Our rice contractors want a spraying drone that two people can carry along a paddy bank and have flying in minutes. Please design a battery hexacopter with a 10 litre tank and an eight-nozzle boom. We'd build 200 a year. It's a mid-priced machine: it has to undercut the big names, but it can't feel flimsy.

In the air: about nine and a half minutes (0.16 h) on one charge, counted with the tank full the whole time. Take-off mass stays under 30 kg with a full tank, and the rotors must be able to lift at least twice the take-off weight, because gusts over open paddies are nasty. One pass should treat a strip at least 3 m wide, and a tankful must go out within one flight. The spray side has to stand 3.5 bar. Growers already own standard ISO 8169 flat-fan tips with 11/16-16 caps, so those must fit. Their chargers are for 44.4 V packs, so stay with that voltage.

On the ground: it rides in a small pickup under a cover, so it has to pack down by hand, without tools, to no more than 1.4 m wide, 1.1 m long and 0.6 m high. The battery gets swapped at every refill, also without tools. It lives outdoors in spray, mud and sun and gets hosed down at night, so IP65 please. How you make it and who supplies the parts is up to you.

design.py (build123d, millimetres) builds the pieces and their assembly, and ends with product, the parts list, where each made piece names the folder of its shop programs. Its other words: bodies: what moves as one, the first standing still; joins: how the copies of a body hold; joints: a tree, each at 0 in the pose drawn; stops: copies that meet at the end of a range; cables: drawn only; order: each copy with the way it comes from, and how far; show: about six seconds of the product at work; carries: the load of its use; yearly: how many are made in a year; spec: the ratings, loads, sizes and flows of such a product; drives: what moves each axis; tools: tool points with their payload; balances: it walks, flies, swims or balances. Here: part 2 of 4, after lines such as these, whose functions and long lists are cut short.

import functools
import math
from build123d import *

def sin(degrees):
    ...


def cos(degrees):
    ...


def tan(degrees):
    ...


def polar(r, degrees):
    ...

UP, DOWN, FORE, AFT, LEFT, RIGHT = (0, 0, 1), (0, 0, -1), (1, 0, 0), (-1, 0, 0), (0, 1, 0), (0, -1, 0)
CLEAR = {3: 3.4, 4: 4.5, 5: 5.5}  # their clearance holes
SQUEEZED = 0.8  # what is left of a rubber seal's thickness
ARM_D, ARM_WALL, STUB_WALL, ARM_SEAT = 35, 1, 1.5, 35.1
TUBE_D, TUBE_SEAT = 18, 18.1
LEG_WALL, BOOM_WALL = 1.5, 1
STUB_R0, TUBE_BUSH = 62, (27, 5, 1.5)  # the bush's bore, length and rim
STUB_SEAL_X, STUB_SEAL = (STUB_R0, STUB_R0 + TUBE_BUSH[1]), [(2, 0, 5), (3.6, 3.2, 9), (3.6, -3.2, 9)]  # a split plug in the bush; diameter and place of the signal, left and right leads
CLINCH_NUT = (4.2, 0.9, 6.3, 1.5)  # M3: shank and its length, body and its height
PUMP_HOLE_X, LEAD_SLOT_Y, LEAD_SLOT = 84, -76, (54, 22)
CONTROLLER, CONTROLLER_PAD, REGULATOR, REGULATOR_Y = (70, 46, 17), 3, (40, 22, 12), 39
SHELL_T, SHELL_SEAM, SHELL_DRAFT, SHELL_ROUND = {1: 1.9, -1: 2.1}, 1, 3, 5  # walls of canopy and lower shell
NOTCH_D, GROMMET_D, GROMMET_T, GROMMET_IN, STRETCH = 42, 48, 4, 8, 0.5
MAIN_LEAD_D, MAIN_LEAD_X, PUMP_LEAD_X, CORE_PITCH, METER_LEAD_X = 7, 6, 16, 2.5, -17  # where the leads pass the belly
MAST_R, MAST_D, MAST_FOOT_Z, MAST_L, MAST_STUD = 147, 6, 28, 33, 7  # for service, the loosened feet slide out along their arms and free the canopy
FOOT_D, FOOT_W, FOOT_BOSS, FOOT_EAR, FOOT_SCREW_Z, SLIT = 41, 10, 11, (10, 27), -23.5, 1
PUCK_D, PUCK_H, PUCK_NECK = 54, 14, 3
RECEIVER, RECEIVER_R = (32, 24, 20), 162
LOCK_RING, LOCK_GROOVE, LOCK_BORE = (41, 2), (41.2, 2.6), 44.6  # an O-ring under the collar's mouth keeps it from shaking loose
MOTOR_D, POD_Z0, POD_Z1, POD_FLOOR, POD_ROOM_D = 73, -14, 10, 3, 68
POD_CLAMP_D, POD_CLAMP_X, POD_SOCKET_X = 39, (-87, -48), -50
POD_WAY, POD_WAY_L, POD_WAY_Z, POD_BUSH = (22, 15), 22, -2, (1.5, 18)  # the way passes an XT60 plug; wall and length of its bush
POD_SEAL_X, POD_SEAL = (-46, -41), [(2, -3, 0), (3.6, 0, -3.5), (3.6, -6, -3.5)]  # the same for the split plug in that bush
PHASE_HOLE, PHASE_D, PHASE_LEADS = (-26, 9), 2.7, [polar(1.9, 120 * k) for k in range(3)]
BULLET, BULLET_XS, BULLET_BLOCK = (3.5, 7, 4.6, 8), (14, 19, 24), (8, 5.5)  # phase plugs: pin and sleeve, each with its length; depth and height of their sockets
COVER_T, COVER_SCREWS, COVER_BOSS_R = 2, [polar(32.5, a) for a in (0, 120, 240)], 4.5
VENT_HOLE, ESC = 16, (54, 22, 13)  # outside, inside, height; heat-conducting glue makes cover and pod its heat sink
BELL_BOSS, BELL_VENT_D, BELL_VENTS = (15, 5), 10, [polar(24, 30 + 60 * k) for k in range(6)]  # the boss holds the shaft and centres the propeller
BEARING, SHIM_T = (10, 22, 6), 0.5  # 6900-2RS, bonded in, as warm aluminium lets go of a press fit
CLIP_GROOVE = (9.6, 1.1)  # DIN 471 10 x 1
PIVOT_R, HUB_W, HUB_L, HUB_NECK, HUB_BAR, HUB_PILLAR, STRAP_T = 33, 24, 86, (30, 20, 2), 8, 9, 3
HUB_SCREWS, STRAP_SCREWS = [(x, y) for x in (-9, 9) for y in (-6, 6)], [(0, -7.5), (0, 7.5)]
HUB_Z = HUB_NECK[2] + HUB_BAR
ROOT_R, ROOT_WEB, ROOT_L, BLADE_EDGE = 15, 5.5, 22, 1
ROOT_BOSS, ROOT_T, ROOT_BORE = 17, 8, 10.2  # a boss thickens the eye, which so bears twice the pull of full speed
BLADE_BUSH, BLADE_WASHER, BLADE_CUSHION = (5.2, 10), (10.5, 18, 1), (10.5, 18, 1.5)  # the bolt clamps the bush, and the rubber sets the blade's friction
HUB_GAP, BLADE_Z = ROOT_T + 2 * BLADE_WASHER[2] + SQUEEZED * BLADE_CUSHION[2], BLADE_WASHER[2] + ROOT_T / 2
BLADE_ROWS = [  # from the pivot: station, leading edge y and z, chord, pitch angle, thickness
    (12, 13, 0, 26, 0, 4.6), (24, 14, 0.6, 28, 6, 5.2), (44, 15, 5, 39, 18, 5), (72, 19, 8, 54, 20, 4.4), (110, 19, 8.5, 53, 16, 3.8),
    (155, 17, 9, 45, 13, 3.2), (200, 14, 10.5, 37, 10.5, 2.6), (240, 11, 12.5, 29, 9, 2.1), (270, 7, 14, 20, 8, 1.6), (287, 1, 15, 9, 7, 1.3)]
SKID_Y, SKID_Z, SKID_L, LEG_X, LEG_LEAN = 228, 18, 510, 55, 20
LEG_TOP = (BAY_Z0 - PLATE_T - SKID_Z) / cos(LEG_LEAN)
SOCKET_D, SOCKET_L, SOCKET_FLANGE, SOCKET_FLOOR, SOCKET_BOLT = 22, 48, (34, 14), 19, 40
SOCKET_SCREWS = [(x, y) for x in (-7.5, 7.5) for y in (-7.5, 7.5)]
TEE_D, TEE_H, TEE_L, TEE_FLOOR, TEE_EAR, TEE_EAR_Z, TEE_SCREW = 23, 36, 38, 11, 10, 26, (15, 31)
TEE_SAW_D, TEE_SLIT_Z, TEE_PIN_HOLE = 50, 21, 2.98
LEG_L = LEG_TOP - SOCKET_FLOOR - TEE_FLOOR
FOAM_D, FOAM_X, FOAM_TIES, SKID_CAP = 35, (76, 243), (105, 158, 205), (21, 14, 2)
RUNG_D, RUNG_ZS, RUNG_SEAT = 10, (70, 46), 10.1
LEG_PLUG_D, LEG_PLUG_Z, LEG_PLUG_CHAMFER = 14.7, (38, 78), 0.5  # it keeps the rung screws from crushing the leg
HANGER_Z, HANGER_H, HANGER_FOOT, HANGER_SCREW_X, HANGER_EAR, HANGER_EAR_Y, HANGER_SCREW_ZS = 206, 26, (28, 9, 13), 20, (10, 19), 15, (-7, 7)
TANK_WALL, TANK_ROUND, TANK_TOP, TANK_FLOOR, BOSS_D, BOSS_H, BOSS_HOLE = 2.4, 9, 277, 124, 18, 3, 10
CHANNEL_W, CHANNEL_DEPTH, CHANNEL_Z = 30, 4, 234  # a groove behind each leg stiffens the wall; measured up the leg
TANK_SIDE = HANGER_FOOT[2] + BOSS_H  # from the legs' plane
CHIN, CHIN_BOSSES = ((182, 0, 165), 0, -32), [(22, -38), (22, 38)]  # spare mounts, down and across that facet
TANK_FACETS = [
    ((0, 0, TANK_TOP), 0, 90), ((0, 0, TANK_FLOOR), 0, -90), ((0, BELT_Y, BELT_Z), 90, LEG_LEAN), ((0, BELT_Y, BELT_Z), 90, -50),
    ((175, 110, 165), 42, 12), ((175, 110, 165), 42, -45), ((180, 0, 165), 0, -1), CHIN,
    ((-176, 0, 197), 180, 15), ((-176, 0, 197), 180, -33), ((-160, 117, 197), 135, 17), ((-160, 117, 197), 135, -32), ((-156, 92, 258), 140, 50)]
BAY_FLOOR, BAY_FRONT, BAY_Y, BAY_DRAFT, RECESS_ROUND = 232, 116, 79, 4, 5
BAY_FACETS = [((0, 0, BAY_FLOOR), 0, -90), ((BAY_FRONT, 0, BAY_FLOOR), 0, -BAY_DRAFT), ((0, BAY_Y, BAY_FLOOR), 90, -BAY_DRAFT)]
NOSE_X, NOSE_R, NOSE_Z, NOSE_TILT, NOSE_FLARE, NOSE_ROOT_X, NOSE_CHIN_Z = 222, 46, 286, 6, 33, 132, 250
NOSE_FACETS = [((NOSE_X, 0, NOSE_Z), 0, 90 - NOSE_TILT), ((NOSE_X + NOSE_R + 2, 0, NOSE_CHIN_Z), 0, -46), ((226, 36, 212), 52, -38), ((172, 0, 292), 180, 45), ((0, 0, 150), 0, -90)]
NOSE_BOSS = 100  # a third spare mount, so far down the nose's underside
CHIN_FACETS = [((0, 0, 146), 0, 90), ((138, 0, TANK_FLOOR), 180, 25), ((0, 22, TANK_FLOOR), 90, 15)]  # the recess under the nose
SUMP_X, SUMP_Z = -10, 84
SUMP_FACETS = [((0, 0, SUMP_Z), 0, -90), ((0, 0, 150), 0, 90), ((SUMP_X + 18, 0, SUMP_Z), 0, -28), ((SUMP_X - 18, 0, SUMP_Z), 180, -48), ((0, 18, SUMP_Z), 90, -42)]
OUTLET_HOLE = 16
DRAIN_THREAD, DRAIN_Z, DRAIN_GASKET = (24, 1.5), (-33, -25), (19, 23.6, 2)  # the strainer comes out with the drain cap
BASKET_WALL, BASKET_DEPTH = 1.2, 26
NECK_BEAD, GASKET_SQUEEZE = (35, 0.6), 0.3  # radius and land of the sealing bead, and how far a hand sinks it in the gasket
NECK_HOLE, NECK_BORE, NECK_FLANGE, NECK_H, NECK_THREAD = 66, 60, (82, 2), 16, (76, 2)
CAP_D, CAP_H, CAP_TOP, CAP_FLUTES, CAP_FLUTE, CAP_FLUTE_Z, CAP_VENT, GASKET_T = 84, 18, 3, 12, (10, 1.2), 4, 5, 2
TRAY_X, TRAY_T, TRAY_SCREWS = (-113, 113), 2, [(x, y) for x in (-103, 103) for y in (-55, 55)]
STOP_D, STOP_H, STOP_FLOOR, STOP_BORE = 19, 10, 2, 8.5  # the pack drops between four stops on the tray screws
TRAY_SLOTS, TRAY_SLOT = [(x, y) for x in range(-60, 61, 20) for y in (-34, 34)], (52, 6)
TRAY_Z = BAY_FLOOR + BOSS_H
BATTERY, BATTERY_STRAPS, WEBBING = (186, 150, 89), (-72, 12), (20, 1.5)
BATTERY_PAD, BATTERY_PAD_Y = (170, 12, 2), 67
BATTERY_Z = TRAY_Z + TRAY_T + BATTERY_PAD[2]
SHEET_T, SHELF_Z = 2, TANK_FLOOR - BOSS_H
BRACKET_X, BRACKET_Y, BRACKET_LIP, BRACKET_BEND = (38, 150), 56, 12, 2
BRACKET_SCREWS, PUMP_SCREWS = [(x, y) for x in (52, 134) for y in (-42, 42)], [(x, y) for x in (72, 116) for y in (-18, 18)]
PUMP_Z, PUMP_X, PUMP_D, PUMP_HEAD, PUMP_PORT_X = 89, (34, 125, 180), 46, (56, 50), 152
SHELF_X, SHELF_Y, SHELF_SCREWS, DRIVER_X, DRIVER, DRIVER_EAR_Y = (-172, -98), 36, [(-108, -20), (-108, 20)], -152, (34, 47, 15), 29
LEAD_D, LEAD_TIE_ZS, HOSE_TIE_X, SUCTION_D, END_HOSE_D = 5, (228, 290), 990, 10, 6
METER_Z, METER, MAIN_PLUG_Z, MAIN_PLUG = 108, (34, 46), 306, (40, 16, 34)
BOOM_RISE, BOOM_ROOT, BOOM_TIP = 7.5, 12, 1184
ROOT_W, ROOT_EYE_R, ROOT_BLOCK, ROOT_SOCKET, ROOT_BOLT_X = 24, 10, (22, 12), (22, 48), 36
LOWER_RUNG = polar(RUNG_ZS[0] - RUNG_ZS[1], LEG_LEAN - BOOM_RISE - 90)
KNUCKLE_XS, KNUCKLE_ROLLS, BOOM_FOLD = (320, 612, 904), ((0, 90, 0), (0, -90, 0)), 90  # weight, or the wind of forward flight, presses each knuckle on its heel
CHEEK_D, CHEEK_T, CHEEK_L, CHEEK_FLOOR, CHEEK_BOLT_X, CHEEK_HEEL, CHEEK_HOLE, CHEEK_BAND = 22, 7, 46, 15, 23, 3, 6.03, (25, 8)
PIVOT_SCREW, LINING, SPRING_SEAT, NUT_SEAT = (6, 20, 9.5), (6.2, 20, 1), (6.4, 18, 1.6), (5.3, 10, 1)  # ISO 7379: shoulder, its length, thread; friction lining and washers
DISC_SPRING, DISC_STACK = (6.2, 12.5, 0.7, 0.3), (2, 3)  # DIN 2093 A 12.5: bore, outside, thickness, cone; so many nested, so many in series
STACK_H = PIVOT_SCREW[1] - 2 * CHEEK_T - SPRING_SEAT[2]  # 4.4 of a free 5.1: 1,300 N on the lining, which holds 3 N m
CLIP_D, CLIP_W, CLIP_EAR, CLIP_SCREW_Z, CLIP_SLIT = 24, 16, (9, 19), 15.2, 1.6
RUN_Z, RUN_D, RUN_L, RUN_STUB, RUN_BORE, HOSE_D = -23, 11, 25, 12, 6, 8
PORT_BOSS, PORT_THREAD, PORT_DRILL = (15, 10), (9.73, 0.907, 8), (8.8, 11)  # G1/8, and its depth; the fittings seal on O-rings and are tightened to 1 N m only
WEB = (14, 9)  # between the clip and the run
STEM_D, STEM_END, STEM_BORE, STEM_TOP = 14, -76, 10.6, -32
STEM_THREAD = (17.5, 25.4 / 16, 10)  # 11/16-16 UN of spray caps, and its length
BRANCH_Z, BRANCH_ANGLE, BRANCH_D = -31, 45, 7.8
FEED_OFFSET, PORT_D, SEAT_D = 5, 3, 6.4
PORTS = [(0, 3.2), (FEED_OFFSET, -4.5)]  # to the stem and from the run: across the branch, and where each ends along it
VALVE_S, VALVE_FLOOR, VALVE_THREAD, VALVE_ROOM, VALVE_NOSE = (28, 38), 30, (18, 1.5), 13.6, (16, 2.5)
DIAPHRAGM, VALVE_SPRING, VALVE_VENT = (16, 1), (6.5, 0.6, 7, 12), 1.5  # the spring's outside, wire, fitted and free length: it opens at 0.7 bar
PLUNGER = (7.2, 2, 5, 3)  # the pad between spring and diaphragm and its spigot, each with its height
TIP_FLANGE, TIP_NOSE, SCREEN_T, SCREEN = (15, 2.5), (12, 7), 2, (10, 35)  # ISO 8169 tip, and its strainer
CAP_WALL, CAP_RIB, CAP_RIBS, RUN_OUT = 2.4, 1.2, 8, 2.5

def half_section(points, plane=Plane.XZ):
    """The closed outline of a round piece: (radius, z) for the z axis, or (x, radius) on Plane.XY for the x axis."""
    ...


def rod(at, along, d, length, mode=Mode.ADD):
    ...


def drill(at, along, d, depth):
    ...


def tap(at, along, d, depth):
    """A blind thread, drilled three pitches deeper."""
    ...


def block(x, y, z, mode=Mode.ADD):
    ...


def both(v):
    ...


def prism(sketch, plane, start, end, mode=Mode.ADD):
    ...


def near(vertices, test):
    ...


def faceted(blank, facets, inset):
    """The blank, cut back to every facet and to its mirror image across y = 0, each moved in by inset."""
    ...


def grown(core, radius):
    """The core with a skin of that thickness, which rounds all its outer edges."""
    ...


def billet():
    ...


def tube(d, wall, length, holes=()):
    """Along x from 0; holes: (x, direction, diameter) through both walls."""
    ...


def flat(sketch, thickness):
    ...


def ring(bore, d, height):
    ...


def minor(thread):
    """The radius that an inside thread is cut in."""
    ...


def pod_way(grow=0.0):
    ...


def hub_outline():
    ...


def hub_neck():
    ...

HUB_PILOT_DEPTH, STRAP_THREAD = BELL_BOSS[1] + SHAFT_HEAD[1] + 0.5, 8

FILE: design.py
def make_propeller_hub():
    with BuildPart() as hub:
        extrude(hub_neck(), amount=HUB_NECK[2])
        prism(hub_outline(), Plane.XY, HUB_NECK[2], HUB_Z)
        block(both(HUB_PILLAR / 2), both(HUB_W / 2), (HUB_Z, HUB_Z + HUB_GAP))
        drill((0, 0, 0), UP, BELL_BOSS[0], HUB_PILOT_DEPTH)
        for x, y in HUB_SCREWS:
            drill((x, y, 0), UP, CLEAR[3], HUB_Z)
        for x in both(PIVOT_R):
            drill((x, 0, 0), UP, 5, HUB_Z)
        for x, y in STRAP_SCREWS:
            tap((x, y, HUB_Z + HUB_GAP), DOWN, 3, STRAP_THREAD)
    return hub.part


def make_hub_strap():
    with BuildSketch() as strap:
        add(hub_outline())
        with Locations(*[(x, 0) for x in both(PIVOT_R)]):
            Circle(CLEAR[5] / 2, mode=Mode.SUBTRACT)
        with Locations(*STRAP_SCREWS):
            Circle(CLEAR[3] / 2, mode=Mode.SUBTRACT)
    return flat(strap.sketch, STRAP_T)


def make_blade_bush():
    return ring(*BLADE_BUSH, HUB_GAP)


def chord_point(row, share, hand, lift=0.0):
    x, y, z, chord, angle, _ = row
    return Vector(x, hand * (y - share * chord * cos(angle)), z - share * chord * sin(angle) + lift)


def aerofoil(row, hand):
    """A cambered section with blunt edges."""
    swell = [(0, 0), (0.1, 0.62), (0.3, 1), (0.65, 0.68), (1, 0)]
    back = 0.5 + 0.3 * min(row[4] / 7, 1)  # the share of the thickness that lies above the chord
    upper = [chord_point(row, s, hand, BLADE_EDGE / 2 + t * back * (row[5] - BLADE_EDGE)) for s, t in swell]
    lower = [chord_point(row, s, hand, -BLADE_EDGE / 2 - t * (1 - back) * (row[5] - BLADE_EDGE)) for s, t in swell]
    curve = lambda points: Edge.make_spline(points, parameters=[s for s, _ in swell])
    return Wire([curve(upper), Edge.make_line(upper[-1], lower[-1]), curve(lower), Edge.make_line(lower[0], upper[0])])


def blade(hand):
    with BuildPart() as piece:
        with BuildSketch():
            Circle(ROOT_R)
            Rectangle(ROOT_L, 2 * ROOT_R, align=(Align.MIN, Align.CENTER))
        extrude(amount=ROOT_WEB / 2, both=True)
        rod((0, 0, -ROOT_T / 2), UP, ROOT_BOSS, ROOT_T)
        add(Solid.make_loft([aerofoil(row, hand) for row in BLADE_ROWS]))
        drill((0, 0, -ROOT_T), UP, ROOT_BORE, 2 * ROOT_T)
    return piece.part


def make_blade_ccw():
    return blade(1)


def make_blade_cw():
    return blade(-1)


# ---- Landing gear
SOCKET_RISE = SOCKET_FLANGE[0] / 2 * tan(LEG_LEAN) + 0.5
SOCKET_OUTSIDE = [(SOCKET_D / 2 - 0.5, -SOCKET_L), (SOCKET_D / 2, 0.5 - SOCKET_L), (SOCKET_D / 2, -SOCKET_FLANGE[1]), (SOCKET_FLANGE[0] / 2, -SOCKET_FLANGE[1]), (SOCKET_FLANGE[0] / 2, SOCKET_RISE)]
SOCKET_INSIDE = [(TUBE_SEAT / 2, -SOCKET_FLOOR), (TUBE_SEAT / 2, 0.5 - SOCKET_L), (TUBE_SEAT / 2 + 0.5, -SOCKET_L)]
SOCKET_FACE = Plane((0, 0, 0), x_dir=FORE, z_dir=(0, sin(LEG_LEAN), cos(LEG_LEAN)))  # it lies on the bottom plate
SOCKET_THREAD = 7.2


def make_leg_socket():
    with BuildPart() as socket:
        revolve(half_section(SOCKET_OUTSIDE + [(0, SOCKET_RISE), (0, -SOCKET_FLOOR)] + SOCKET_INSIDE), Axis.Z)
        split(bisect_by=SOCKET_FACE, keep=Keep.BOTTOM)
        for at in SOCKET_SCREWS:
            tap(SOCKET_FACE.from_local_coords(at), -SOCKET_FACE.z_dir, 4, SOCKET_THREAD)
        drill((-SOCKET_D, 0, -SOCKET_BOLT), FORE, CLEAR[3], 2 * SOCKET_D)
    return socket.part


LEG_HOLES = [(z - TEE_FLOOR, UP, CLEAR[4]) for z in RUNG_ZS] + [(LEG_TOP - SOCKET_BOLT - TEE_FLOOR, UP, CLEAR[3])]
SKID_HOLES = [(SKID_L / 2 + x, UP, 3) for x in both(LEG_X)]


def make_leg():
    return tube(TUBE_D, LEG_WALL, LEG_L, LEG_HOLES)


def make_leg_plug():
    with BuildPart() as plug:
        rod((0, 0, LEG_PLUG_Z[0]), UP, LEG_PLUG_D, LEG_PLUG_Z[1] - LEG_PLUG_Z[0])
        chamfer(plug.edges().filter_by(GeomType.CIRCLE), LEG_PLUG_CHAMFER)
        for z in RUNG_ZS:
            drill((-TUBE_D / 2, 0, z), FORE, CLEAR[4], TUBE_D)
    return plug.part


def make_skid():
    return tube(TUBE_D, LEG_WALL, SKID_L, SKID_HOLES)


def make_skid_sleeve():
    return tube(FOAM_D, (FOAM_D - TUBE_D + STRETCH) / 2, FOAM_X[1] - FOAM_X[0])


def tee_end_view(width):
    """Seen along the skid: the ring, and what stands on it."""
    with BuildSketch() as view:
        Circle(TEE_D / 2)
        Rectangle(width, TEE_H, align=(Align.CENTER, Align.MIN))
    return view.sketch


def tee_top_view():
    with BuildSketch() as view:
        Circle(TEE_D / 2)
        Rectangle(TEE_L, TEE_EAR)
        fillet(near(view.vertices(), lambda x, y: abs(x) < TEE_D / 2), 3.2)
    return view.sketch


def tee_notches():
    with BuildSketch() as notches:
        with Locations(*[(x, (TEE_D / 2 + TEE_EAR_Z) / 2) for x in both(TEE_L / 2 + TEE_D / 2 - 5)]):
            RectangleRounded(TEE_L - 10, TEE_EAR_Z - TEE_D / 2, 3.2)
    return notches.sketch


def make_skid_tee():
    with BuildPart() as tee:
        prism(tee_end_view(TEE_EAR), Plane.YZ, *both(TEE_L / 2))
        block(both(TEE_D / 2), both(TEE_D / 2), (0, TEE_D / 2))
        prism(tee_top_view(), Plane.XY, TEE_D / 2, TEE_H)
        prism(tee_notches(), Plane.XZ, *both(TEE_D), Mode.SUBTRACT)
        drill((-TEE_L / 2, 0, 0), FORE, TUBE_SEAT, TEE_L)
        drill((0, 0, TEE_FLOOR), UP, TUBE_SEAT, TEE_H)
        block(both(TEE_L), both(SLIT / 2), (TEE_SLIT_Z, TEE_H), Mode.SUBTRACT)
        for x in both(TEE_SCREW[0]):
            drill((x, 0, TEE_SCREW[1]), LEFT, CLEAR[3], TEE_EAR)
            drill((x, 0, TEE_SCREW[1]), RIGHT, 3, TEE_EAR)
        drill((0, -TEE_D, 0), LEFT, TEE_PIN_HOLE, 2 * TEE_D)
    return tee.part


RUNG_L = 2 * (LEG_X - math.sqrt((TUBE_D / 2) ** 2 - (RUNG_D / 2) ** 2))
RUNG_THREAD = 9


def make_rung():
    with BuildPart() as rung:
        rod((-RUNG_L / 2, 0, 0), FORE, RUNG_D, RUNG_L)
        for side in (1, -1):
            drill((side * LEG_X, 0, -RUNG_D), UP, TUBE_D, 2 * RUNG_D)  # coped to the leg
            tap((side * (LEG_X - TUBE_D / 2), 0, 0), (-side, 0, 0), 4, RUNG_THREAD)
            drill((side * LEG_X, 0, 0), (-side, 0, 0), 4, TUBE_D / 2)
    return rung.part


def hanger_outline():
    with BuildSketch() as outline:
        Circle(TEE_D / 2)
        Rectangle(*HANGER_EAR, align=(Align.CENTER, Align.MIN))
        Polygon((-4, -HANGER_FOOT[2]), (HANGER_FOOT[0], -HANGER_FOOT[2]), (HANGER_FOOT[0], -HANGER_FOOT[1]), (0, -HANGER_FOOT[1]), (-9, -5), align=None)
        fillet(near(outline.vertices(), lambda x, y: abs(math.hypot(x, y) - TEE_D / 2) < 0.01 and (y > 5 or x > 0 and y < -5)), 3.2)
    return outline.sketch


def make_tank_hanger():
    with BuildPart() as hanger:
        prism(hanger_outline(), Plane.XY, *both(HANGER_H / 2))
        drill((0, 0, -HANGER_H / 2), UP, TUBE_SEAT, HANGER_H)
        block(both(SLIT / 2), (0, HANGER_EAR[1]), both(HANGER_H), Mode.SUBTRACT)
        drill((HANGER_SCREW_X, -HANGER_FOOT[2], 0), LEFT, CLEAR[4], 5)
        for z in HANGER_SCREW_ZS:
            drill((0, HANGER_EAR_Y, z), FORE, CLEAR[3], HANGER_EAR[0])
            drill((0, HANGER_EAR_Y, z), AFT, 3, HANGER_EAR[0])
    return hanger.part


# ---- Tank
SIDES = [Rot(0, 0, 0), Rot(0, 0, 180)]  # left, right
GEARS = [side * Pos(0, SKID_Y, SKID_Z) * Rot(LEG_LEAN, 0, 0) for side in SIDES]
LEGS = [gear * Pos(x, 0, 0) for gear in GEARS for x in both(LEG_X)]
HANGERS = [leg * Pos(0, 0, HANGER_Z) * Rot(0, 180 * (k > 1), 0) for k, leg in enumerate(LEGS)]
FILLER = Pos(NOSE_X, 0, NOSE_Z) * Rot(0, NOSE_TILT, 0)
BOSSES = ([hanger * Pos(HANGER_SCREW_X, -TANK_SIDE, 0) * Rot(-90, 0, 0) for hanger in HANGERS] + [Pos(x, y, BAY_FLOOR) for x, y in TRAY_SCREWS]
          + [Pos(x, y, TANK_FLOOR) * Rot(180, 0, 0) for x, y in BRACKET_SCREWS + SHELF_SCREWS]
          + [Pos(at) * Rot(0, 90 - elevation, 0) * Pos(x, y, 0) for (at, _, elevation), places in ((CHIN, CHIN_BOSSES), (NOSE_FACETS[1], [(NOSE_BOSS, 0)])) for x, y in places])  # z points out of the wall
OUTLET = Pos(SUMP_X, 0, SUMP_Z) * Rot(0, 0, -25)


def nose_blank():
    with BuildPart() as blank:
        with BuildSketch(Plane.XY.offset(NOSE_Z + 20)) as plan:
            r = NOSE_R - TANK_ROUND - 0.7
            x, y = polar(r, 90 - NOSE_FLARE)
            root, wide = NOSE_ROOT_X + TANK_ROUND, y + (NOSE_X + x - NOSE_ROOT_X - TANK_ROUND) * tan(NOSE_FLARE)
            with BuildLine():
                Polyline((NOSE_X + x, y), (root, wide), (root, -wide), (NOSE_X + x, -y))
                ThreePointArc((NOSE_X + x, -y), (NOSE_X + r, 0), (NOSE_X + x, y))
            make_face()
        extrude(amount=NOSE_Z - TANK_FLOOR, dir=DOWN)
        draft([f for f in blank.faces() if abs(f.normal_at().Z) < 0.5], Plane.XY.offset(NOSE_Z + 20), 2)
    return blank.part.solid()


@functools.cache
def tank_cores():
    recesses = [grown(faceted(billet(), facets, RECESS_ROUND), RECESS_ROUND + TANK_ROUND) for facets in (BAY_FACETS, CHIN_FACETS)]
    channel = Solid.make_box(CHANNEL_W - 2 * RECESS_ROUND, 40, 100, Plane((RECESS_ROUND - CHANNEL_W / 2, RECESS_ROUND - TANK_SIDE - CHANNEL_DEPTH, CHANNEL_Z + RECESS_ROUND)))
    recesses += [leg * grown(channel, RECESS_ROUND + TANK_ROUND) for leg in LEGS]
    return [faceted(billet(), TANK_FACETS, TANK_ROUND).cut(*recesses), faceted(nose_blank(), NOSE_FACETS, TANK_ROUND), faceted(billet(), SUMP_FACETS, TANK_ROUND)]


@functools.cache
def tank_form(wall=0.0):
    """The body with its battery bay, the nose and the sump; with wall, the room inside."""
    first, *others = [grown(core, TANK_ROUND - wall) for core in tank_cores()]
    return first.fuse(*others)


def tank_holes():
    return [(boss.position, Plane(boss).z_dir, BOSS_HOLE) for boss in BOSSES] + [(OUTLET.position, Vector(DOWN), OUTLET_HOLE), (FILLER.position, Plane(FILLER).z_dir, NECK_HOLE)]


def make_tank():
    with BuildPart() as tank:
        add(tank_form())
        add(tank_form(TANK_WALL), mode=Mode.SUBTRACT)
        for at, out, d in tank_holes():
            drill(at + out, -out, d, TANK_WALL + 2)
    return tank.part


BEAD_RS = [NECK_BEAD[0] + w for w in both(NECK_BEAD[1] / 2)]
NECK_OUTSIDE = [(NECK_HOLE / 2 - 0.6, -4), (NECK_HOLE / 2 - 0.1, -3.5), (NECK_HOLE / 2 - 0.1, 0), (NECK_FLANGE[0] / 2, 0), (NECK_FLANGE[0] / 2, NECK_FLANGE[1]), (NECK_THREAD[0] / 2 - 1.4, NECK_FLANGE[1]),
                (NECK_THREAD[0] / 2 - 1.4, NECK_FLANGE[1] + 3), (NECK_THREAD[0] / 2, NECK_FLANGE[1] + 3), (NECK_THREAD[0] / 2, NECK_H + BEAD_RS[1] - NECK_THREAD[0] / 2), (BEAD_RS[1], NECK_H)]
NECK_INSIDE = [(BEAD_RS[0], NECK_H), (NECK_BORE / 2 + 3, NECK_H + NECK_BORE / 2 + 3 - BEAD_RS[0]), (NECK_BORE / 2 + 3, 5), (NECK_BORE / 2, 2), (NECK_BORE / 2, -4)]


def make_filler_neck():
    with BuildPart() as neck:
        revolve(half_section(NECK_OUTSIDE + NECK_INSIDE), Axis.Z)
    return neck.part


CAP_ROOF = CAP_H - CAP_TOP
CAP_Z = NECK_H + GASKET_T - GASKET_SQUEEZE - CAP_ROOF  # screwed down on its gasket
CAP_OUTSIDE = [(CAP_D / 2, 0), (CAP_D / 2, CAP_H - 1.5), (CAP_D / 2 - 1.5, CAP_H), (12, CAP_H), (10, CAP_H + 2)]
CAP_INSIDE = [(CAP_VENT / 2, CAP_H + 2), (CAP_VENT / 2, CAP_ROOF), (NECK_THREAD[0] / 2 + 0.2, CAP_ROOF), (NECK_THREAD[0] / 2 + 0.2, CAP_ROOF - 4.15), (NECK_THREAD[0] / 2, CAP_ROOF - 4.15), (NECK_THREAD[0] / 2, 0)]
CAP_FLUTE_AT = [polar(CAP_D / 2 + CAP_FLUTE[0] - CAP_FLUTE[1], 360 * k / CAP_FLUTES) for k in range(CAP_FLUTES)]


def make_filler_cap():
    with BuildPart() as cap:
        revolve(half_section(CAP_OUTSIDE + CAP_INSIDE), Axis.Z)
        for x, y in CAP_FLUTE_AT:
            drill((x, y, CAP_FLUTE_Z), UP, 2 * CAP_FLUTE[0], CAP_H)
    return cap.part


GASKET = (NECK_BORE + 4, NECK_THREAD[0] - 0.4)


def make_cap_gasket():
    return ring(*GASKET, GASKET_T)


def make_battery_tray():
    with BuildSketch() as tray:
        with Locations((sum(TRAY_X) / 2, 0)):
            RectangleRounded(TRAY_X[1] - TRAY_X[0], BATTERY[1], 10)
        with Locations(*TRAY_SCREWS):
            Circle(CLEAR[4] / 2, mode=Mode.SUBTRACT)
        for x, y in TRAY_SLOTS:
            with Locations((x, y)):
                SlotOverall(*TRAY_SLOT, rotation=math.copysign(65, y), mode=Mode.SUBTRACT)
    return flat(tray.sketch, TRAY_T)


STOP_OUTSIDE = [(STOP_D / 2 - 2, STOP_H), (STOP_D / 2, STOP_H - 3), (STOP_D / 2, 0)]


def make_battery_stop():
    with BuildPart() as stop:
        revolve(half_section(STOP_OUTSIDE + [(0, 0), (0, STOP_H)]), Axis.Z)
        drill((0, 0, 0), UP, CLEAR[4], STOP_H)
        drill((0, 0, STOP_FLOOR), UP, STOP_BORE, STOP_H)
    return stop.part


def make_pump_bracket():
    """A shallow channel, open downward; z = 0 is its top."""
    with BuildPart() as bracket:
        with BuildSketch(Plane.YZ.offset(BRACKET_X[0])) as section:
            Rectangle(2 * BRACKET_Y, BRACKET_LIP, align=(Align.CENTER, Align.MAX))
            with Locations((0, -SHEET_T)):
                Rectangle(2 * (BRACKET_Y - SHEET_T), BRACKET_LIP, align=(Align.CENTER, Align.MAX), mode=Mode.SUBTRACT)
            fillet(section.vertices().group_by(Axis.Y)[-2], BRACKET_BEND)
            fillet(section.vertices().group_by(Axis.Y)[-1], BRACKET_BEND + SHEET_T)
        extrude(amount=BRACKET_X[1] - BRACKET_X[0])
        for x, y in BRACKET_SCREWS + PUMP_SCREWS:
            drill((x, y, 0), DOWN, CLEAR[4], SHEET_T)
    return bracket.part


def make_driver_shelf():
    with BuildSketch() as shelf:
        with Locations((sum(SHELF_X) / 2, 0)):
            RectangleRounded(SHELF_X[1] - SHELF_X[0], 2 * SHELF_Y, 6)
        with Locations(*SHELF_SCREWS):
            Circle(CLEAR[4] / 2, mode=Mode.SUBTRACT)
        with Locations(*[(DRIVER_X, y) for y in both(DRIVER_EAR_Y)]):
            Circle(CLEAR[3] / 2, mode=Mode.SUBTRACT)
    return flat(shelf.sketch, SHEET_T)


# ---- Booms
def root_side_view():
    """The block round both rungs, seen along them."""
    with BuildSketch() as view:
        x, z = LOWER_RUNG
        Polygon((-ROOT_EYE_R, ROOT_BLOCK[1]), (-ROOT_EYE_R, z - ROOT_EYE_R), (x + ROOT_EYE_R - 2, z - ROOT_EYE_R), (ROOT_BLOCK[0], -ROOT_BLOCK[1] - 4), (ROOT_BLOCK[0], ROOT_BLOCK[1]), align=None)
        fillet(near(view.vertices(), lambda x, y: x < ROOT_BLOCK[0] - 1), 5)
    return view.sketch


def make_boom_root():
    with BuildPart() as root:
        prism(root_side_view(), Plane.XZ, *both(ROOT_W / 2))
        rod((ROOT_BLOCK[0], 0, 0), FORE, ROOT_SOCKET[0], ROOT_SOCKET[1] - ROOT_BLOCK[0])
        drill((BOOM_ROOT, 0, 0), FORE, TUBE_SEAT, ROOT_SOCKET[1])
        drill((ROOT_BOLT_X, 0, -ROOT_W / 2), UP, CLEAR[3], ROOT_W)
        for x, z in ((0, 0), LOWER_RUNG):
            drill((x, -ROOT_W / 2, z), LEFT, RUNG_SEAT, ROOT_W)
            drill((x, 0, z), AFT, 4, 2 * ROOT_EYE_R)
    return root.part


CHEEK_IN = CHEEK_BOLT_X - CHEEK_FLOOR
BOOM_TUBES = {  # length, cross holes
    "inner": (KNUCKLE_XS[0] - CHEEK_FLOOR - BOOM_ROOT, [(ROOT_BOLT_X - BOOM_ROOT, UP, CLEAR[3]), (KNUCKLE_XS[0] - CHEEK_BOLT_X - BOOM_ROOT, UP, CLEAR[3])]),
    "middle": (KNUCKLE_XS[1] - KNUCKLE_XS[0] - 2 * CHEEK_FLOOR, [(CHEEK_IN, UP, CLEAR[3]), (KNUCKLE_XS[1] - KNUCKLE_XS[0] - 2 * CHEEK_FLOOR - CHEEK_IN, LEFT, CLEAR[3])]),
    "outer": (BOOM_TIP - KNUCKLE_XS[2] - CHEEK_FLOOR, [(CHEEK_IN, UP, CLEAR[3])])}


def make_inner_boom_tube():
    return tube(TUBE_D, BOOM_WALL, *BOOM_TUBES["inner"])


def make_middle_boom_tube():
    return tube(TUBE_D, BOOM_WALL, *BOOM_TUBES["middle"])


def make_outer_boom_tube():
    return tube(TUBE_D, BOOM_WALL, *BOOM_TUBES["outer"])


CHEEK_R = CHEEK_D / 2
BAND_R, BAND_X = CHEEK_BAND[0] / 2, CHEEK_BAND[1] - CHEEK_L
CHEEK_OUTSIDE = [(-CHEEK_L, BAND_R - 0.5), (0.5 - CHEEK_L, BAND_R), (BAND_X, BAND_R), (BAND_X, CHEEK_R), (CHEEK_R, CHEEK_R)]
CHEEK_INSIDE = [(-CHEEK_FLOOR, TUBE_SEAT / 2), (0.5 - CHEEK_L, TUBE_SEAT / 2), (-CHEEK_L, TUBE_SEAT / 2 + 0.5)]


def cheek_outline():
    """Seen along the pivot: round above, with a square heel below that stops the boom when it is straight."""
    with BuildSketch() as outline:
        r = CHEEK_R - 0.3
        with BuildLine():
            Polyline((0, r), (-CHEEK_R + 3, CHEEK_R), (-CHEEK_R + 3, CHEEK_D), (-CHEEK_L - 5, CHEEK_D), (-CHEEK_L - 5, -CHEEK_D), (CHEEK_R, -CHEEK_D), (CHEEK_R, -CHEEK_HEEL), (r, 0))
            CenterArc((0, 0), r, 0, 90)
        make_face()
    return outline.sketch


def make_boom_knuckle():
    with BuildPart() as half:
        revolve(half_section(CHEEK_OUTSIDE + [(CHEEK_R, 0), (-CHEEK_FLOOR, 0)] + CHEEK_INSIDE, Plane.XY), Axis.X)
        prism(cheek_outline(), Plane.XZ, *both(CHEEK_D), Mode.INTERSECT)
        block((-CHEEK_R, CHEEK_D), (-LINING[2] / 2, CHEEK_D), both(CHEEK_D), Mode.SUBTRACT)
        block((-CHEEK_R, CHEEK_D), (-CHEEK_D, -CHEEK_T), both(CHEEK_D), Mode.SUBTRACT)
        drill((0, 0, 0), RIGHT, CHEEK_HOLE, CHEEK_T)
        drill((-CHEEK_BOLT_X, 0, -CHEEK_D), UP, CLEAR[3], 2 * CHEEK_D)
    return half.part


# ---- Nozzle holders, bought with their valves and caps; the branch points to +x
BRANCH = Plane((0, 0, BRANCH_Z), x_dir=(sin(BRANCH_ANGLE), 0, cos(BRANCH_ANGLE)), z_dir=(cos(BRANCH_ANGLE), 0, -sin(BRANCH_ANGLE)))
VALVE_THREAD_S = (VALVE_S[0], VALVE_S[1] - VALVE_NOSE[1])


def run_ends(through):
    return (1, -1) if through else (1,)


def on_branch(s, x=0):
    return BRANCH.from_local_coords((x, 0, s))

def make_nozzle_body(through):
    """Clip, run, stem and valve branch in one piece; the pump's pressure lifts the diaphragm from its seat."""
    start = -RUN_L if through else -RUN_STUB
    with BuildPart() as body:
        rod((-CLIP_W / 2, 0, 0), FORE, CLIP_D, CLIP_W)
        block(both(CLIP_W / 2), both(CLIP_EAR[0] / 2), (0, CLIP_EAR[1]))
        block(both(WEB[0] / 2), both(WEB[1] / 2), (RUN_Z, 0))
        rod((start, 0, RUN_Z), FORE, RUN_D, RUN_L - start)
        for side in run_ends(through):
            rod((side * RUN_L, 0, RUN_Z), (-side, 0, 0), *PORT_BOSS)
            add(Solid.make_cone(PORT_BOSS[0] / 2, RUN_D / 2 - 0.5, 4, Plane((side * (RUN_L - PORT_BOSS[1]), 0, RUN_Z), z_dir=(-side, 0, 0))))
        rod((0, 0, STEM_END), UP, STEM_D, RUN_Z + 2 - STEM_END)
        rod((0, 0, STEM_END), UP, STEM_THREAD[0], STEM_THREAD[2])
        with BuildSketch(BRANCH):
            with Locations((FEED_OFFSET / 2, 0)):
                SlotCenterToCenter(FEED_OFFSET, BRANCH_D)
        extrude(amount=VALVE_S[0])
        rod(on_branch(VALVE_THREAD_S[0]), BRANCH.z_dir, VALVE_THREAD[0], VALVE_THREAD_S[1] - VALVE_THREAD_S[0])
        rod(on_branch(VALVE_S[1]), -BRANCH.z_dir, *VALVE_NOSE)
        drill(on_branch(VALVE_FLOOR), BRANCH.z_dir, VALVE_ROOM, VALVE_S[1] - VALVE_FLOOR)
        rod(on_branch(VALVE_FLOOR), BRANCH.z_dir, SEAT_D, VALVE_S[1] - VALVE_FLOOR)
        for (x, end), mouth in zip(PORTS, (VALVE_S[1], VALVE_FLOOR)):
            drill(on_branch(end, x), BRANCH.z_dir, PORT_D, mouth - end)
        drill((RUN_L, 0, RUN_Z), AFT, RUN_BORE, RUN_L - start - CAP_WALL * (not through))
        for side in run_ends(through):
            drill((side * RUN_L, 0, RUN_Z), (-side, 0, 0), *PORT_DRILL)
            drill((side * RUN_L, 0, RUN_Z), (-side, 0, 0), PORT_THREAD[0], PORT_THREAD[2])
        drill((0, 0, STEM_END), UP, STEM_BORE, SCREEN[1])
        drill((0, 0, STEM_END), UP, RUN_BORE, STEM_TOP - STEM_END)
        drill((-CLIP_W, 0, 0), FORE, TUBE_D, 2 * CLIP_W)
        block(both(CLIP_W), both(CLIP_SLIT / 2), (0, CLIP_EAR[1]), Mode.SUBTRACT)
        drill((0, -CLIP_EAR[0], CLIP_SCREW_Z), LEFT, CLEAR[3], 2 * CLIP_EAR[0])
    return body.part


def ribbed_cap(thread, depth, inside, outside):
    """A screw cap with grip ribs; its mouth is at z = 0, its shoulder at depth. inside and outside continue its section beyond."""
    r, bore = thread[0] / 2 + CAP_WALL, [(minor(thread), depth), (minor(thread), depth - RUN_OUT), (thread[0] / 2, depth - RUN_OUT), (thread[0] / 2, 0)]
    with BuildPart() as cap:
        revolve(half_section([(r, 0), (r - 0.3, depth + CAP_WALL - 0.8), (r - 1.1, depth + CAP_WALL), *outside, *inside, *bore]), Axis.Z)
        with PolarLocations(r, CAP_RIBS):
            Cylinder(CAP_RIB, depth, align=(Align.CENTER, Align.CENTER, Align.MIN))
    return cap.part


NOZZLE_CAP_DEPTH = STEM_THREAD[2] + SCREEN_T + TIP_FLANGE[1]
VALVE_CAP_DEPTH = VALVE_S[1] - VALVE_S[0]


def make_nozzle_cap():
    hole = TIP_NOSE[0] / 2 + 0.3
    return ribbed_cap(STEM_THREAD, NOZZLE_CAP_DEPTH, [(hole, NOZZLE_CAP_DEPTH)], [(hole, NOZZLE_CAP_DEPTH + CAP_WALL)])


def make_valve_cap():
    """Its shoulder squeezes the diaphragm's rim, and the spring's room is vented."""
    r, top, lift = VALVE_SPRING[0] / 2 + 0.5, VALVE_CAP_DEPTH + (1 - SQUEEZED) * DIAPHRAGM[1] + PLUNGER[1] + VALVE_SPRING[2], VALVE_CAP_DEPTH + 0.8
    inside = [(VALVE_VENT / 2, top), (r - 0.2, top), (r, lift), (VALVE_ROOM / 2 - 0.5, lift), (VALVE_ROOM / 2, VALVE_CAP_DEPTH)]
    return ribbed_cap(VALVE_THREAD, VALVE_CAP_DEPTH, inside, [(r + 2.2, VALVE_CAP_DEPTH + CAP_WALL), (r + 2, top + 1.2), (r + 1.2, top + 2), (VALVE_VENT / 2, top + 2)])


def make_diaphragm():
    with BuildPart() as disc:
        with BuildSketch():
            Circle(DIAPHRAGM[0] / 2)
        extrude(amount=DIAPHRAGM[1])
    return disc.part


def make_valve_plunger():
    with BuildPart() as plunger:
        rod((0, 0, 0), UP, *PLUNGER[:2])
        fillet(plunger.edges().sort_by(Axis.Z)[0], 0.3)
        rod((0, 0, PLUNGER[1]), UP, *PLUNGER[2:])
    return plunger.part


def make_valve_spring():
    return ring(VALVE_SPRING[0] - 2 * VALVE_SPRING[1], VALVE_SPRING[0], VALVE_SPRING[2])


# ---- Bought parts
CAP_HEAD = {3: (5.5, 3, 2.5), 4: (7, 4, 3)}  # ISO 4762: head, height, key
BUTTON_HEAD = {3: (5.7, 1.65, 2), 4: (7.6, 2.2, 2.5), 5: (9.5, 2.75, 3)}  # ISO 7380
LOCK_NUT = {3: (5.5, 2.4, 4), 5: (8, 4.7, 6.2)}  # ISO 10511: across flats, hexagon, whole height


def key_socket(z, key, depth):
    prism(Sketch([Face(Wire.make_polygon([(*polar(key / 2 / cos(30), 60 * k), 0) for k in range(6)]))]), Plane.XY, z - depth, z, Mode.SUBTRACT)


@functools.cache
def make_screw(standard, d, length):
    head, high, key = (CAP_HEAD if standard == "ISO4762" else BUTTON_HEAD)[d]
    crown = [(head / 2, 0.9 * high), (head / 2 - 0.1 * high, high)] if standard == "ISO4762" else [(head / 2, 0.15 * high), (0.42 * head, 0.55 * high), (0.65 * key, high)]
    with BuildPart() as screw:
        revolve(half_section([(0, -length), (d / 2 - 0.4, -length), (d / 2, 0.4 - length), (d / 2, 0), (head / 2, 0), *crown, (0, high)]), Axis.Z)
        key_socket(high, key, 0.55 * high)
    return screw.part


@functools.cache
def make_lock_nut(d):
    flats, hexagon, high = LOCK_NUT[d]
    with BuildPart() as nut:
        with BuildSketch():
            RegularPolygon(flats / 2, 6, major_radius=False)
        extrude(amount=hexagon)
        rod((0, 0, 0), UP, 0.95 * flats, high)
        drill((0, 0, 0), UP, d, high)
    return nut.part


def make_set_screw():
    with BuildPart() as screw:
        rod((0, 0, 0), DOWN, 4, 6)
        key_socket(0, 2, 2)
    return screw.part


def make_dowel(d, length):
    with BuildPart() as dowel:
        rod((0, 0, 0), UP, d, length)
        chamfer(dowel.edges().filter_by(GeomType.CIRCLE), 0.3)
    return dowel.part


def make_spring_pin(d, length):
    """Slotted, and sprung into a hole of d."""
    with BuildPart() as pin:
        add(make_dowel(d + 0.03, length))
        drill((0, 0, 0), UP, 0.6 * d, length)
        block((0, d), both(0.06 * d), (0, length), Mode.SUBTRACT)
    return pin.part


def make_clinch_nut():
    with BuildPart() as nut:
        rod((0, 0, 0), DOWN, *CLINCH_NUT[:2])
        rod((0, 0, 0), UP, *CLINCH_NUT[2:])
        drill((0, 0, -CLINCH_NUT[1]), UP, 3, CLINCH_NUT[1] + CLINCH_NUT[3])
    return nut.part


def make_lock_ring():
    with BuildPart() as o_ring:
        Torus(sum(LOCK_RING) / 2, LOCK_RING[1] / 2)
    return o_ring.part


def make_shoulder_screw():
    """z = 0 is the shoulder's end."""
    d, length, threaded = PIVOT_SCREW
    with BuildPart() as screw:
        revolve(half_section([(0, -threaded), (2.1, -threaded), (2.5, 0.4 - threaded), (2.5, -2.4), (1.9, -2.4), (1.9, 0), (d / 2 - 0.01, 0), (d / 2 - 0.01, length), (5, length), (5, length + 4), (4.5, length + 4.5), (0, length + 4.5)]), Axis.Z)
        key_socket(length + 4.5, 3, 2.4)
    return screw.part


def make_disc_stack():
    """As fitted; the lowest cone stands on its outer edge."""
    (bore, d, thick, _), (nested, series) = DISC_SPRING, DISC_STACK
    step, solid = STACK_H / series, nested * thick
    with BuildPart() as stack:
        for k in range(series):
            low, high = (d / 2, bore / 2) if k % 2 == 0 else (bore / 2, d / 2)
            land = (high - low) / 10
            revolve(half_section([(r, k * step + z) for r, z in ((low, 0), (low + land, 0), (high, step - solid), (high, step), (high - land, step), (low, solid))]), Axis.Z)
    return stack.part


ESC_TOP = POD_Z0 + ESC[2]
BULLET_Z = ESC_TOP + BULLET[2] / 2 + 0.1


def make_speed_controller():
    with BuildPart() as unit:
        rod((0, 0, POD_Z0), UP, ESC[0], ESC[2])
        drill((0, 0, POD_Z0), UP, ESC[1], ESC[2])
        block((BULLET_XS[0] - 2.6, BULLET_XS[-1] + 2.6), (-BULLET_BLOCK[0], 0), (ESC_TOP, ESC_TOP + BULLET_BLOCK[1]))
        for x in BULLET_XS:
            drill((x, 0, BULLET_Z), RIGHT, *BULLET[:2])
    return unit.part


def make_phase_plug():
    with BuildPart() as plug:
        rod((0, 0, 0), RIGHT, BULLET[0] + 0.04, BULLET[1] - 0.5)
        rod((0, 0, 0), LEFT, *BULLET[2:])
    return plug.part


def make_phase_bush():
    with BuildSketch() as bush:
        Circle(PHASE_HOLE[1] / 2 + 0.2)
        with Locations(*PHASE_LEADS):
            Circle(PHASE_D / 2, mode=Mode.SUBTRACT)
    return flat(bush.sketch, POD_FLOOR)


def make_cable_bush():
    with BuildPart() as bush:
        prism(pod_way(0.2) - pod_way(-POD_BUSH[0]), Plane.YZ, POD_SOCKET_X, POD_SOCKET_X + POD_BUSH[1])
    return bush.part


def make_circlip():
    with BuildSketch() as clip:
        with Locations((0, 0.4)):
            Circle(CLIP_GROOVE[0] / 2 + 1.4)
        with Locations((0, -5.6)):
            RectangleRounded(8.4, 4, 1)
        Circle(CLIP_GROOVE[0] / 2, mode=Mode.SUBTRACT)
        Rectangle(2.4, 10, align=(Align.CENTER, Align.MAX), mode=Mode.SUBTRACT)
    return flat(clip.sketch, 1)


def make_outer_ring():
    """With the bearing's seals, which lie below its faces."""
    _, d, width = BEARING
    with BuildPart() as outer:
        revolve(half_section([(7.1, 0.4), (9.1, 0.4), (9.1, 0), (d / 2, 0), (d / 2, width), (9.1, width), (9.1, width - 0.4), (7.1, width - 0.4)]), Axis.Z)
    return outer.part


def make_standoff(height):
    with BuildPart() as standoff:
        with BuildSketch():
            RegularPolygon(5.5 / 2, 6, major_radius=False)
        extrude(amount=height)
        drill((0, 0, 0), UP, 3, 9)
        drill((0, 0, height), DOWN, 3, 9)
    return standoff.part


def case(size, corner, edge=1.0):
    """A rounded case that stands on z = 0."""
    with BuildPart() as unit:
        with BuildSketch():
            RectangleRounded(size[0], size[1], corner)
        extrude(amount=size[2])
        chamfer(unit.edges().group_by(Axis.Z)[-1], edge)
    return unit.part


def make_flight_controller():
    with BuildPart() as unit:
        add(case(CONTROLLER, 4))
        for side in (1, -1):  # rows of sockets
            block(sorted((side * (CONTROLLER[0] / 2 - 3), side * CONTROLLER[0])), both(18), (5, 13), Mode.SUBTRACT)
    return unit.part


def make_receiver():
    with BuildPart() as unit:
        add(case(RECEIVER, 3))
        drill((-RECEIVER[0], 0, RECEIVER[2] - 3 + ARM_D / 2), FORE, ARM_D, 2 * RECEIVER[0])  # its saddle
    return unit.part


def make_puck():
    with BuildPart() as puck:
        with BuildSketch(Plane.XZ):
            with Locations((0, PUCK_NECK + PUCK_H / 2)):
                Ellipse(PUCK_D / 2, PUCK_H / 2)
            Rectangle(6, PUCK_NECK + 2, align=(Align.MIN, Align.MIN))
            split(bisect_by=Plane.YZ)
        revolve(axis=Axis.Z)
        drill((0, 0, 0), UP, 5, MAST_STUD + 1)
    return puck.part


def make_vent_plug():
    with BuildPart() as plug:
        with BuildSketch(Plane.XZ):
            with BuildLine():
                Polyline((11, 0), (VENT_HOLE / 2, 0), (VENT_HOLE / 2, COVER_T), (VENT_HOLE / 2 + 0.4, COVER_T), (VENT_HOLE / 2 - 0.5, COVER_T + 3), (6, COVER_T + 3), (6, -2), (0, -2), (0, -6))
                ThreePointArc((0, -6), (6.5, -4.3), (11, 0))
            make_face()
        revolve(axis=Axis.Z)
    return plug.part


def make_skid_cap():
    d, length, end = SKID_CAP
    with BuildPart() as cap:
        rod((0, 0, 0), FORE, d, length)
        fillet(cap.edges().sort_by(Axis.X)[-1], 3)
        drill((0, 0, 0), FORE, TUBE_D - STRETCH, length - end)
    return cap.part


def make_boom_plug():
    with BuildPart() as plug:
        rod((0, 0, 0), FORE, TUBE_D, 3)
        fillet(plug.edges().sort_by(Axis.X)[-1], 2)
        rod((0, 0, 0), AFT, TUBE_D - 2 * BOOM_WALL + STRETCH, 10)
    return plug.part


def make_round_grommet(hole, bore, rim, flange):
    """For a panel of 2, whose outer face is z = 0."""
    outside = [(rim / 2, flange), (rim / 2, 0), (hole / 2, 0), (hole / 2, -2), (rim / 2, -2), (rim / 2, -2 - flange)]
    with BuildPart() as grommet:
        revolve(half_section([(bore / 2, flange), *outside, (bore / 2, -2 - flange)]), Axis.Z)
        fillet([e for e in grommet.edges().filter_by(GeomType.CIRCLE) if e.radius > hole / 2 + 0.1], 0.4 * flange)
    return grommet.part


def make_tube_bush():
    bore, length, rim = TUBE_BUSH
    with BuildPart() as bush:
        rod((0, 0, 0), FORE, ARM_D - 2 * STUB_WALL + STRETCH * 2, length)
        rod((0, 0, 0), AFT, ARM_D - 0.4, rim)
        drill((-rim, 0, 0), FORE, bore, length + rim)
    return bush.part


def make_stub_seal():
    """Split, to go round the arm's leads once they are drawn through; the slits are left out."""
    with BuildPart() as seal:
        rod((STUB_SEAL_X[0], 0, 0), FORE, TUBE_BUSH[0] + 0.4, TUBE_BUSH[1])
        for d, y, z in STUB_SEAL:
            drill((STUB_SEAL_X[0], y, z), FORE, d, TUBE_BUSH[1])
    return seal.part


def make_pod_seal():
    """Split like the stub's seal."""
    with BuildPart() as seal:
        prism(pod_way(0.2 - POD_BUSH[0]), Plane.YZ, *POD_SEAL_X)
        for d, y, z in POD_SEAL:
            drill((POD_SEAL_X[0], y, z), FORE, d, POD_SEAL_X[1] - POD_SEAL_X[0])
    return seal.part


def make_lead_grommet():
    """It is pinched into the lower shell's slot; z = 0 is the shell's underside."""
    with BuildPart() as grommet:
        for grow, z0, z1 in ((4, -2, 0), (0, 0, SHELL_T[-1]), (1.4, SHELL_T[-1], SHELL_T[-1] + 1.5)):
            with BuildSketch(Plane.XY.offset(z0)):
                SlotOverall(LEAD_SLOT[0] + grow, LEAD_SLOT[1] + grow)
                SlotOverall(LEAD_SLOT[0] - 4, LEAD_SLOT[1] - 4, mode=Mode.SUBTRACT)
            extrude(amount=z1 - z0)
        with BuildSketch():  # a membrane, slit for the leads and sealed round them
            SlotOverall(*LEAD_SLOT)
            with Locations(*[(x, 0) for x in both(MAIN_LEAD_X)]):
                Circle(MAIN_LEAD_D / 2 + 0.3, mode=Mode.SUBTRACT)
            with Locations((PUMP_LEAD_X, 0)):
                SlotCenterToCenter(2 * CORE_PITCH, CORE_PITCH, mode=Mode.SUBTRACT)
            with Locations((METER_LEAD_X, 0)):
                Circle(CORE_PITCH / 2, mode=Mode.SUBTRACT)
        extrude(amount=SHELL_T[-1])
    return grommet.part


def make_tie(bundle, head_at, width=3.6, thickness=1.2, head=(6, 4.4)):
    """A strap drawn round the bundle, a convex sketch; its head lies where the strap passes head_at."""
    with BuildPart() as tie:
        with BuildSketch():
            offset(bundle, amount=thickness)
            with Locations(head_at):
                Rectangle(*head, align=(Align.CENTER, Align.MIN))
            add(bundle, mode=Mode.SUBTRACT)
        extrude(amount=width / 2, both=True)
    return tie.part


def round_bundle(d):
    with BuildSketch() as bundle:
        Circle(d / 2)
    return bundle.sketch


def tube_and_box(d, width, reach):
    """A tube at the origin with a narrower box against it, whose far side is at y = -reach."""
    with BuildSketch() as bundle:
        Circle(d / 2)
        x, y = polar(d / 2, math.degrees(math.atan2(-reach, width / 2) + math.acos(d / 2 / math.hypot(width / 2, reach))))
        Polygon((-x, y), (-width / 2, -reach), (width / 2, -reach), (x, y), align=None)
    return bundle.sketch


def two_rounds(d, other):
    """A tube at the origin and another round body against it, at -y."""
    with BuildSketch() as bundle:
        apart, lean = (d + other) / 2, math.degrees(math.asin((other - d) / (d + other)))
        Circle(d / 2)
        with Locations((0, -apart)):
            Circle(other / 2)
        a, b = polar(d / 2, lean), polar(other / 2, lean)
        Polygon((-a[0], a[1]), (-b[0], b[1] - apart), (b[0], b[1] - apart), a, align=None)
    return bundle.sketch


def make_battery_strap():
    """It closes on the pack's left side, above the tank, where a hand reaches it."""
    high, open_from = BATTERY_Z + BATTERY[2] - TRAY_Z, TANK_TOP + 8 - TRAY_Z
    with BuildSketch() as bundle:
        Rectangle(BATTERY[1], high, align=(Align.CENTER, Align.MIN))
    with BuildPart() as strap:
        with BuildSketch():
            offset(bundle.sketch, amount=WEBBING[1])
            with Locations((BATTERY[1] / 2, open_from)):
                Rectangle(2 * WEBBING[1], high - open_from, align=(Align.MIN, Align.MIN))
            add(bundle.sketch, mode=Mode.SUBTRACT)
        extrude(amount=WEBBING[0] / 2, both=True)
    return strap.part


def make_battery():
    length, width, high = BATTERY
    with BuildPart() as pack:
        add(case(BATTERY, 6, 3))
        for side in (1, -1):  # label panels
            block((-60, length / 2 - 22), sorted((side * (width / 2 - 1), side * width)), (12, high - 12), Mode.SUBTRACT)
        with BuildSketch(Plane.YZ.offset(length / 2)):  # ribbed end
            with Locations((0, high / 2 - 4)), GridLocations(30, 22, 4, 3):
                RectangleRounded(27, 19, 3)
        extrude(amount=-1.5, mode=Mode.SUBTRACT)
        with Locations(*[(x, y, high - 22) for x in both(length / 2 - 9) for y in both(width / 2 - 9)]):  # corner bumpers
            add(case((20, 20, 22), 6, 3))
    return pack.part


def make_main_socket():
    length, thick, high = MAIN_PLUG
    with BuildPart() as socket:
        with BuildSketch(Plane.YZ):
            RectangleRounded(thick, high, 5)
        extrude(amount=length)
        rod((length / 2, (thick + TUBE_D) / 2 + 0.5, 3 - high / 2), UP, TUBE_D + 6, high - 6)  # its band round the leg
        drill((length / 2, (thick + TUBE_D) / 2 + 0.5, -high), UP, TUBE_D, 2 * high)
        for x in (16, 23, 30):  # grip ribs
            block((x, x + 3), (-thick / 2 - 1, 0), both(high / 2 - 6))
        with BuildSketch(Plane.YZ):
            RectangleRounded(thick - 4, high - 4, 3)
        extrude(amount=12, mode=Mode.SUBTRACT)
    return socket.part


def make_main_plug():
    length, thick, high = MAIN_PLUG
    with BuildPart() as plug:
        with BuildSketch(Plane.YZ):
            RectangleRounded(thick, high, 5)
        extrude(amount=-length)
        with BuildSketch(Plane.YZ):
            RectangleRounded(thick - 3.96, high - 3.96, 3)
        extrude(amount=12)
    return plug.part


def make_vent_valve():
    """It lets air into the tank and no liquid out; z = 0 is the cap's roof."""
    r, top = CAP_VENT / 2, CAP_TOP + 2
    with BuildPart() as valve:
        revolve(half_section([(1, top + 1), (r + 1.5, top + 1), (r + 1.5, top), (r + 0.1, top), (r + 0.1, 0), (r + 0.6, 0), (r - 0.5, -2), (0.8, -7), (0.2, -7), (1, -2)]), Axis.Z)
    return valve.part


def make_battery_pad():
    return flat(RectangleRounded(*BATTERY_PAD[:2], 2), BATTERY_PAD[2])


def make_tank_boss(d):
    with BuildPart() as boss:
        revolve(half_section([(0, -8), (BOSS_HOLE / 2 - 1, -8), (BOSS_HOLE / 2, -7), (BOSS_HOLE / 2, 0), (d / 2, 0), (d / 2 - 1, BOSS_H), (2, BOSS_H), (2, -6), (0, -6)]), Axis.Z)
    return boss.part


OUTLET_Z, OUTLET_REACH = -17, 30


def make_tank_outlet():
    """A spin-weld sump bowl, open below; liquid falls into the strainer and leaves at the side."""
    r, (low, high) = DRAIN_THREAD[0] / 2, DRAIN_Z
    with BuildPart() as outlet:
        revolve(half_section([(9.5, low), (r, low), (r, high), (14, high), (14, -8), (11, -6), (11, -3), (12, -3), (12, 0), (OUTLET_HOLE / 2, 0), (OUTLET_HOLE / 2, TANK_WALL), (6, TANK_WALL), (6, -8), (9.5, -8)]), Axis.Z)
        rod((10, 0, OUTLET_Z), FORE, 14, OUTLET_REACH - 10)
        drill((0, 0, OUTLET_Z), FORE, SUCTION_D, OUTLET_REACH)
    return outlet.part


DRAIN_FLOOR = DRAIN_Z[0] - SQUEEZED * DRAIN_GASKET[2]


def make_drain_cap():
    """With the strainer that stands in it; its mesh is left out"""
    r, mouth = DRAIN_THREAD[0] / 2, DRAIN_Z[1] - 1
    with BuildPart() as cap:
        revolve(half_section([(0, DRAIN_FLOOR - CAP_WALL), (r + 1, DRAIN_FLOOR - CAP_WALL), (r + CAP_WALL, DRAIN_FLOOR), (r + CAP_WALL, mouth), (r, mouth), (r, DRAIN_FLOOR), (7.5, DRAIN_FLOOR), (7.5, -8.1), (6, -8.1), (6, DRAIN_FLOOR), (0, DRAIN_FLOOR)]), Axis.Z)
        with Locations((0, 0, DRAIN_FLOOR)), PolarLocations(r + CAP_WALL, CAP_RIBS):
            Cylinder(CAP_RIB, mouth - DRAIN_FLOOR, align=(Align.CENTER, Align.CENTER, Align.MIN))
        for along in (FORE, LEFT):
            drill(Vector(0, 0, OUTLET_Z) - Vector(along) * 8, along, 8, 16)
    return cap.part


def make_filler_basket():
    """Its rim lies on the cone in the neck; its mesh is left out"""
    r, t = NECK_BORE / 2, BASKET_WALL
    with BuildPart() as basket:
        revolve(half_section([(0, -BASKET_DEPTH), (r - 6, -BASKET_DEPTH), (r - 0.5, 2), (r, 2), (r + 2.5, 4.5), (r + 2.5, 6), (r - 0.5 - t, 6), (r - 0.5 - t, 2), (r - 6 - t, t - BASKET_DEPTH), (0, t - BASKET_DEPTH)]), Axis.Z)
        for k in range(6):
            drill((*polar(14, 60 * k), -BASKET_DEPTH), UP, 12, t)
    return basket.part


PUMP_FOOT_Z = SHELF_Z - SHEET_T - PUMP_Z


def make_pump():
    x0, x1, x2 = PUMP_X
    with BuildPart() as pump:
        rod((x0, 0, 0), FORE, PUMP_D, x1 - x0)
        chamfer(pump.edges().sort_by(Axis.X)[0], 3)
        with BuildSketch(Plane.YZ.offset(x1)):
            RectangleRounded(*PUMP_HEAD, 9)
        extrude(amount=x2 - x1 - 14)
        with BuildSketch(Plane.YZ.offset(x2 - 14)):  # pressure switch and the head's screws
            RectangleRounded(PUMP_HEAD[0] - 22, PUMP_HEAD[1] - 10, 3)
        extrude(amount=14)
        for y in both(PUMP_HEAD[0] / 2 - 6):
            for z in both(PUMP_HEAD[1] / 2 - 7):
                rod((x2 - 14, y, z), FORE, 7, 3)
        block((PUMP_SCREWS[0][0] - 7, PUMP_SCREWS[-1][0] + 7), both(25), (PUMP_D / 2 - 3, PUMP_FOOT_Z))  # rubber foot
        rod((PUMP_PORT_X, -PUMP_HEAD[0] / 2 - 12, 0), LEFT, 14, PUMP_HEAD[0] + 24)
        for side, hose in ((1, HOSE_D), (-1, SUCTION_D)):
            drill((PUMP_PORT_X, side * (PUMP_HEAD[0] / 2 + 12), 0), (0, -side, 0), hose, 20)
        for x, y in PUMP_SCREWS:
            drill((x, y, PUMP_FOOT_Z), DOWN, 4, 8)
        drill((x0 + 4, 0, 0), FORE, 8.05, x1 - x0 + 14)
        drill((x0 + 12, 0, 0), FORE, 33, 62)
        drill((x1, 0, 0), FORE, 24, 12)
    return pump.part


def make_pump_rotor():
    x0, x1, _ = PUMP_X
    with BuildPart() as rotor:
        rod((x0 + 4, 0, 0), FORE, 8, x1 - x0 + 14)
        rod((x0 + 14, 0, 0), FORE, 32, 58)
        rod((x1 + 2, 0, 1.5), FORE, 19, 8)  # eccentric
    return rotor.part


def make_pump_driver():
    with BuildPart() as driver:
        add(case(DRIVER, 2))
        with BuildSketch():
            SlotCenterToCenter(2 * DRIVER_EAR_Y, 11, rotation=90)
            with Locations(*[(0, y) for y in both(DRIVER_EAR_Y)]):
                Circle(CLEAR[3] / 2, mode=Mode.SUBTRACT)
        extrude(amount=2)
    return driver.part


METER_PORT, TEE_DROP, TEE_REACH = 8, 10, 20


def make_flow_meter():
    d, length = METER
    with BuildPart() as meter:
        rod((0, 0, -length / 2), UP, d, length)
        chamfer(meter.edges().filter_by(GeomType.CIRCLE), 2)
        rod((0, 0, -length / 2 - METER_PORT), UP, 14, length + 2 * METER_PORT)
        drill((0, 0, -length), UP, HOSE_D, 2 * length)
    return meter.part


def make_hose_tee():
    with BuildPart() as tee:
        rod((0, -TEE_REACH, 0), LEFT, 13, 2 * TEE_REACH)
        rod((0, 0, 0), UP, 12, TEE_DROP)
        rod((0, 0, 0), UP, HOSE_D, TEE_DROP + 12)
        rod((0, 0, 0), DOWN, 12, TEE_DROP)  # port for the bleed valve
        drill((0, -TEE_REACH, 0), LEFT, HOSE_D, 2 * TEE_REACH)
        drill((0, 0, 0), DOWN, END_HOSE_D, TEE_DROP)
        drill((0, 0, 0), UP, 6, TEE_DROP + 12)
    return tee.part
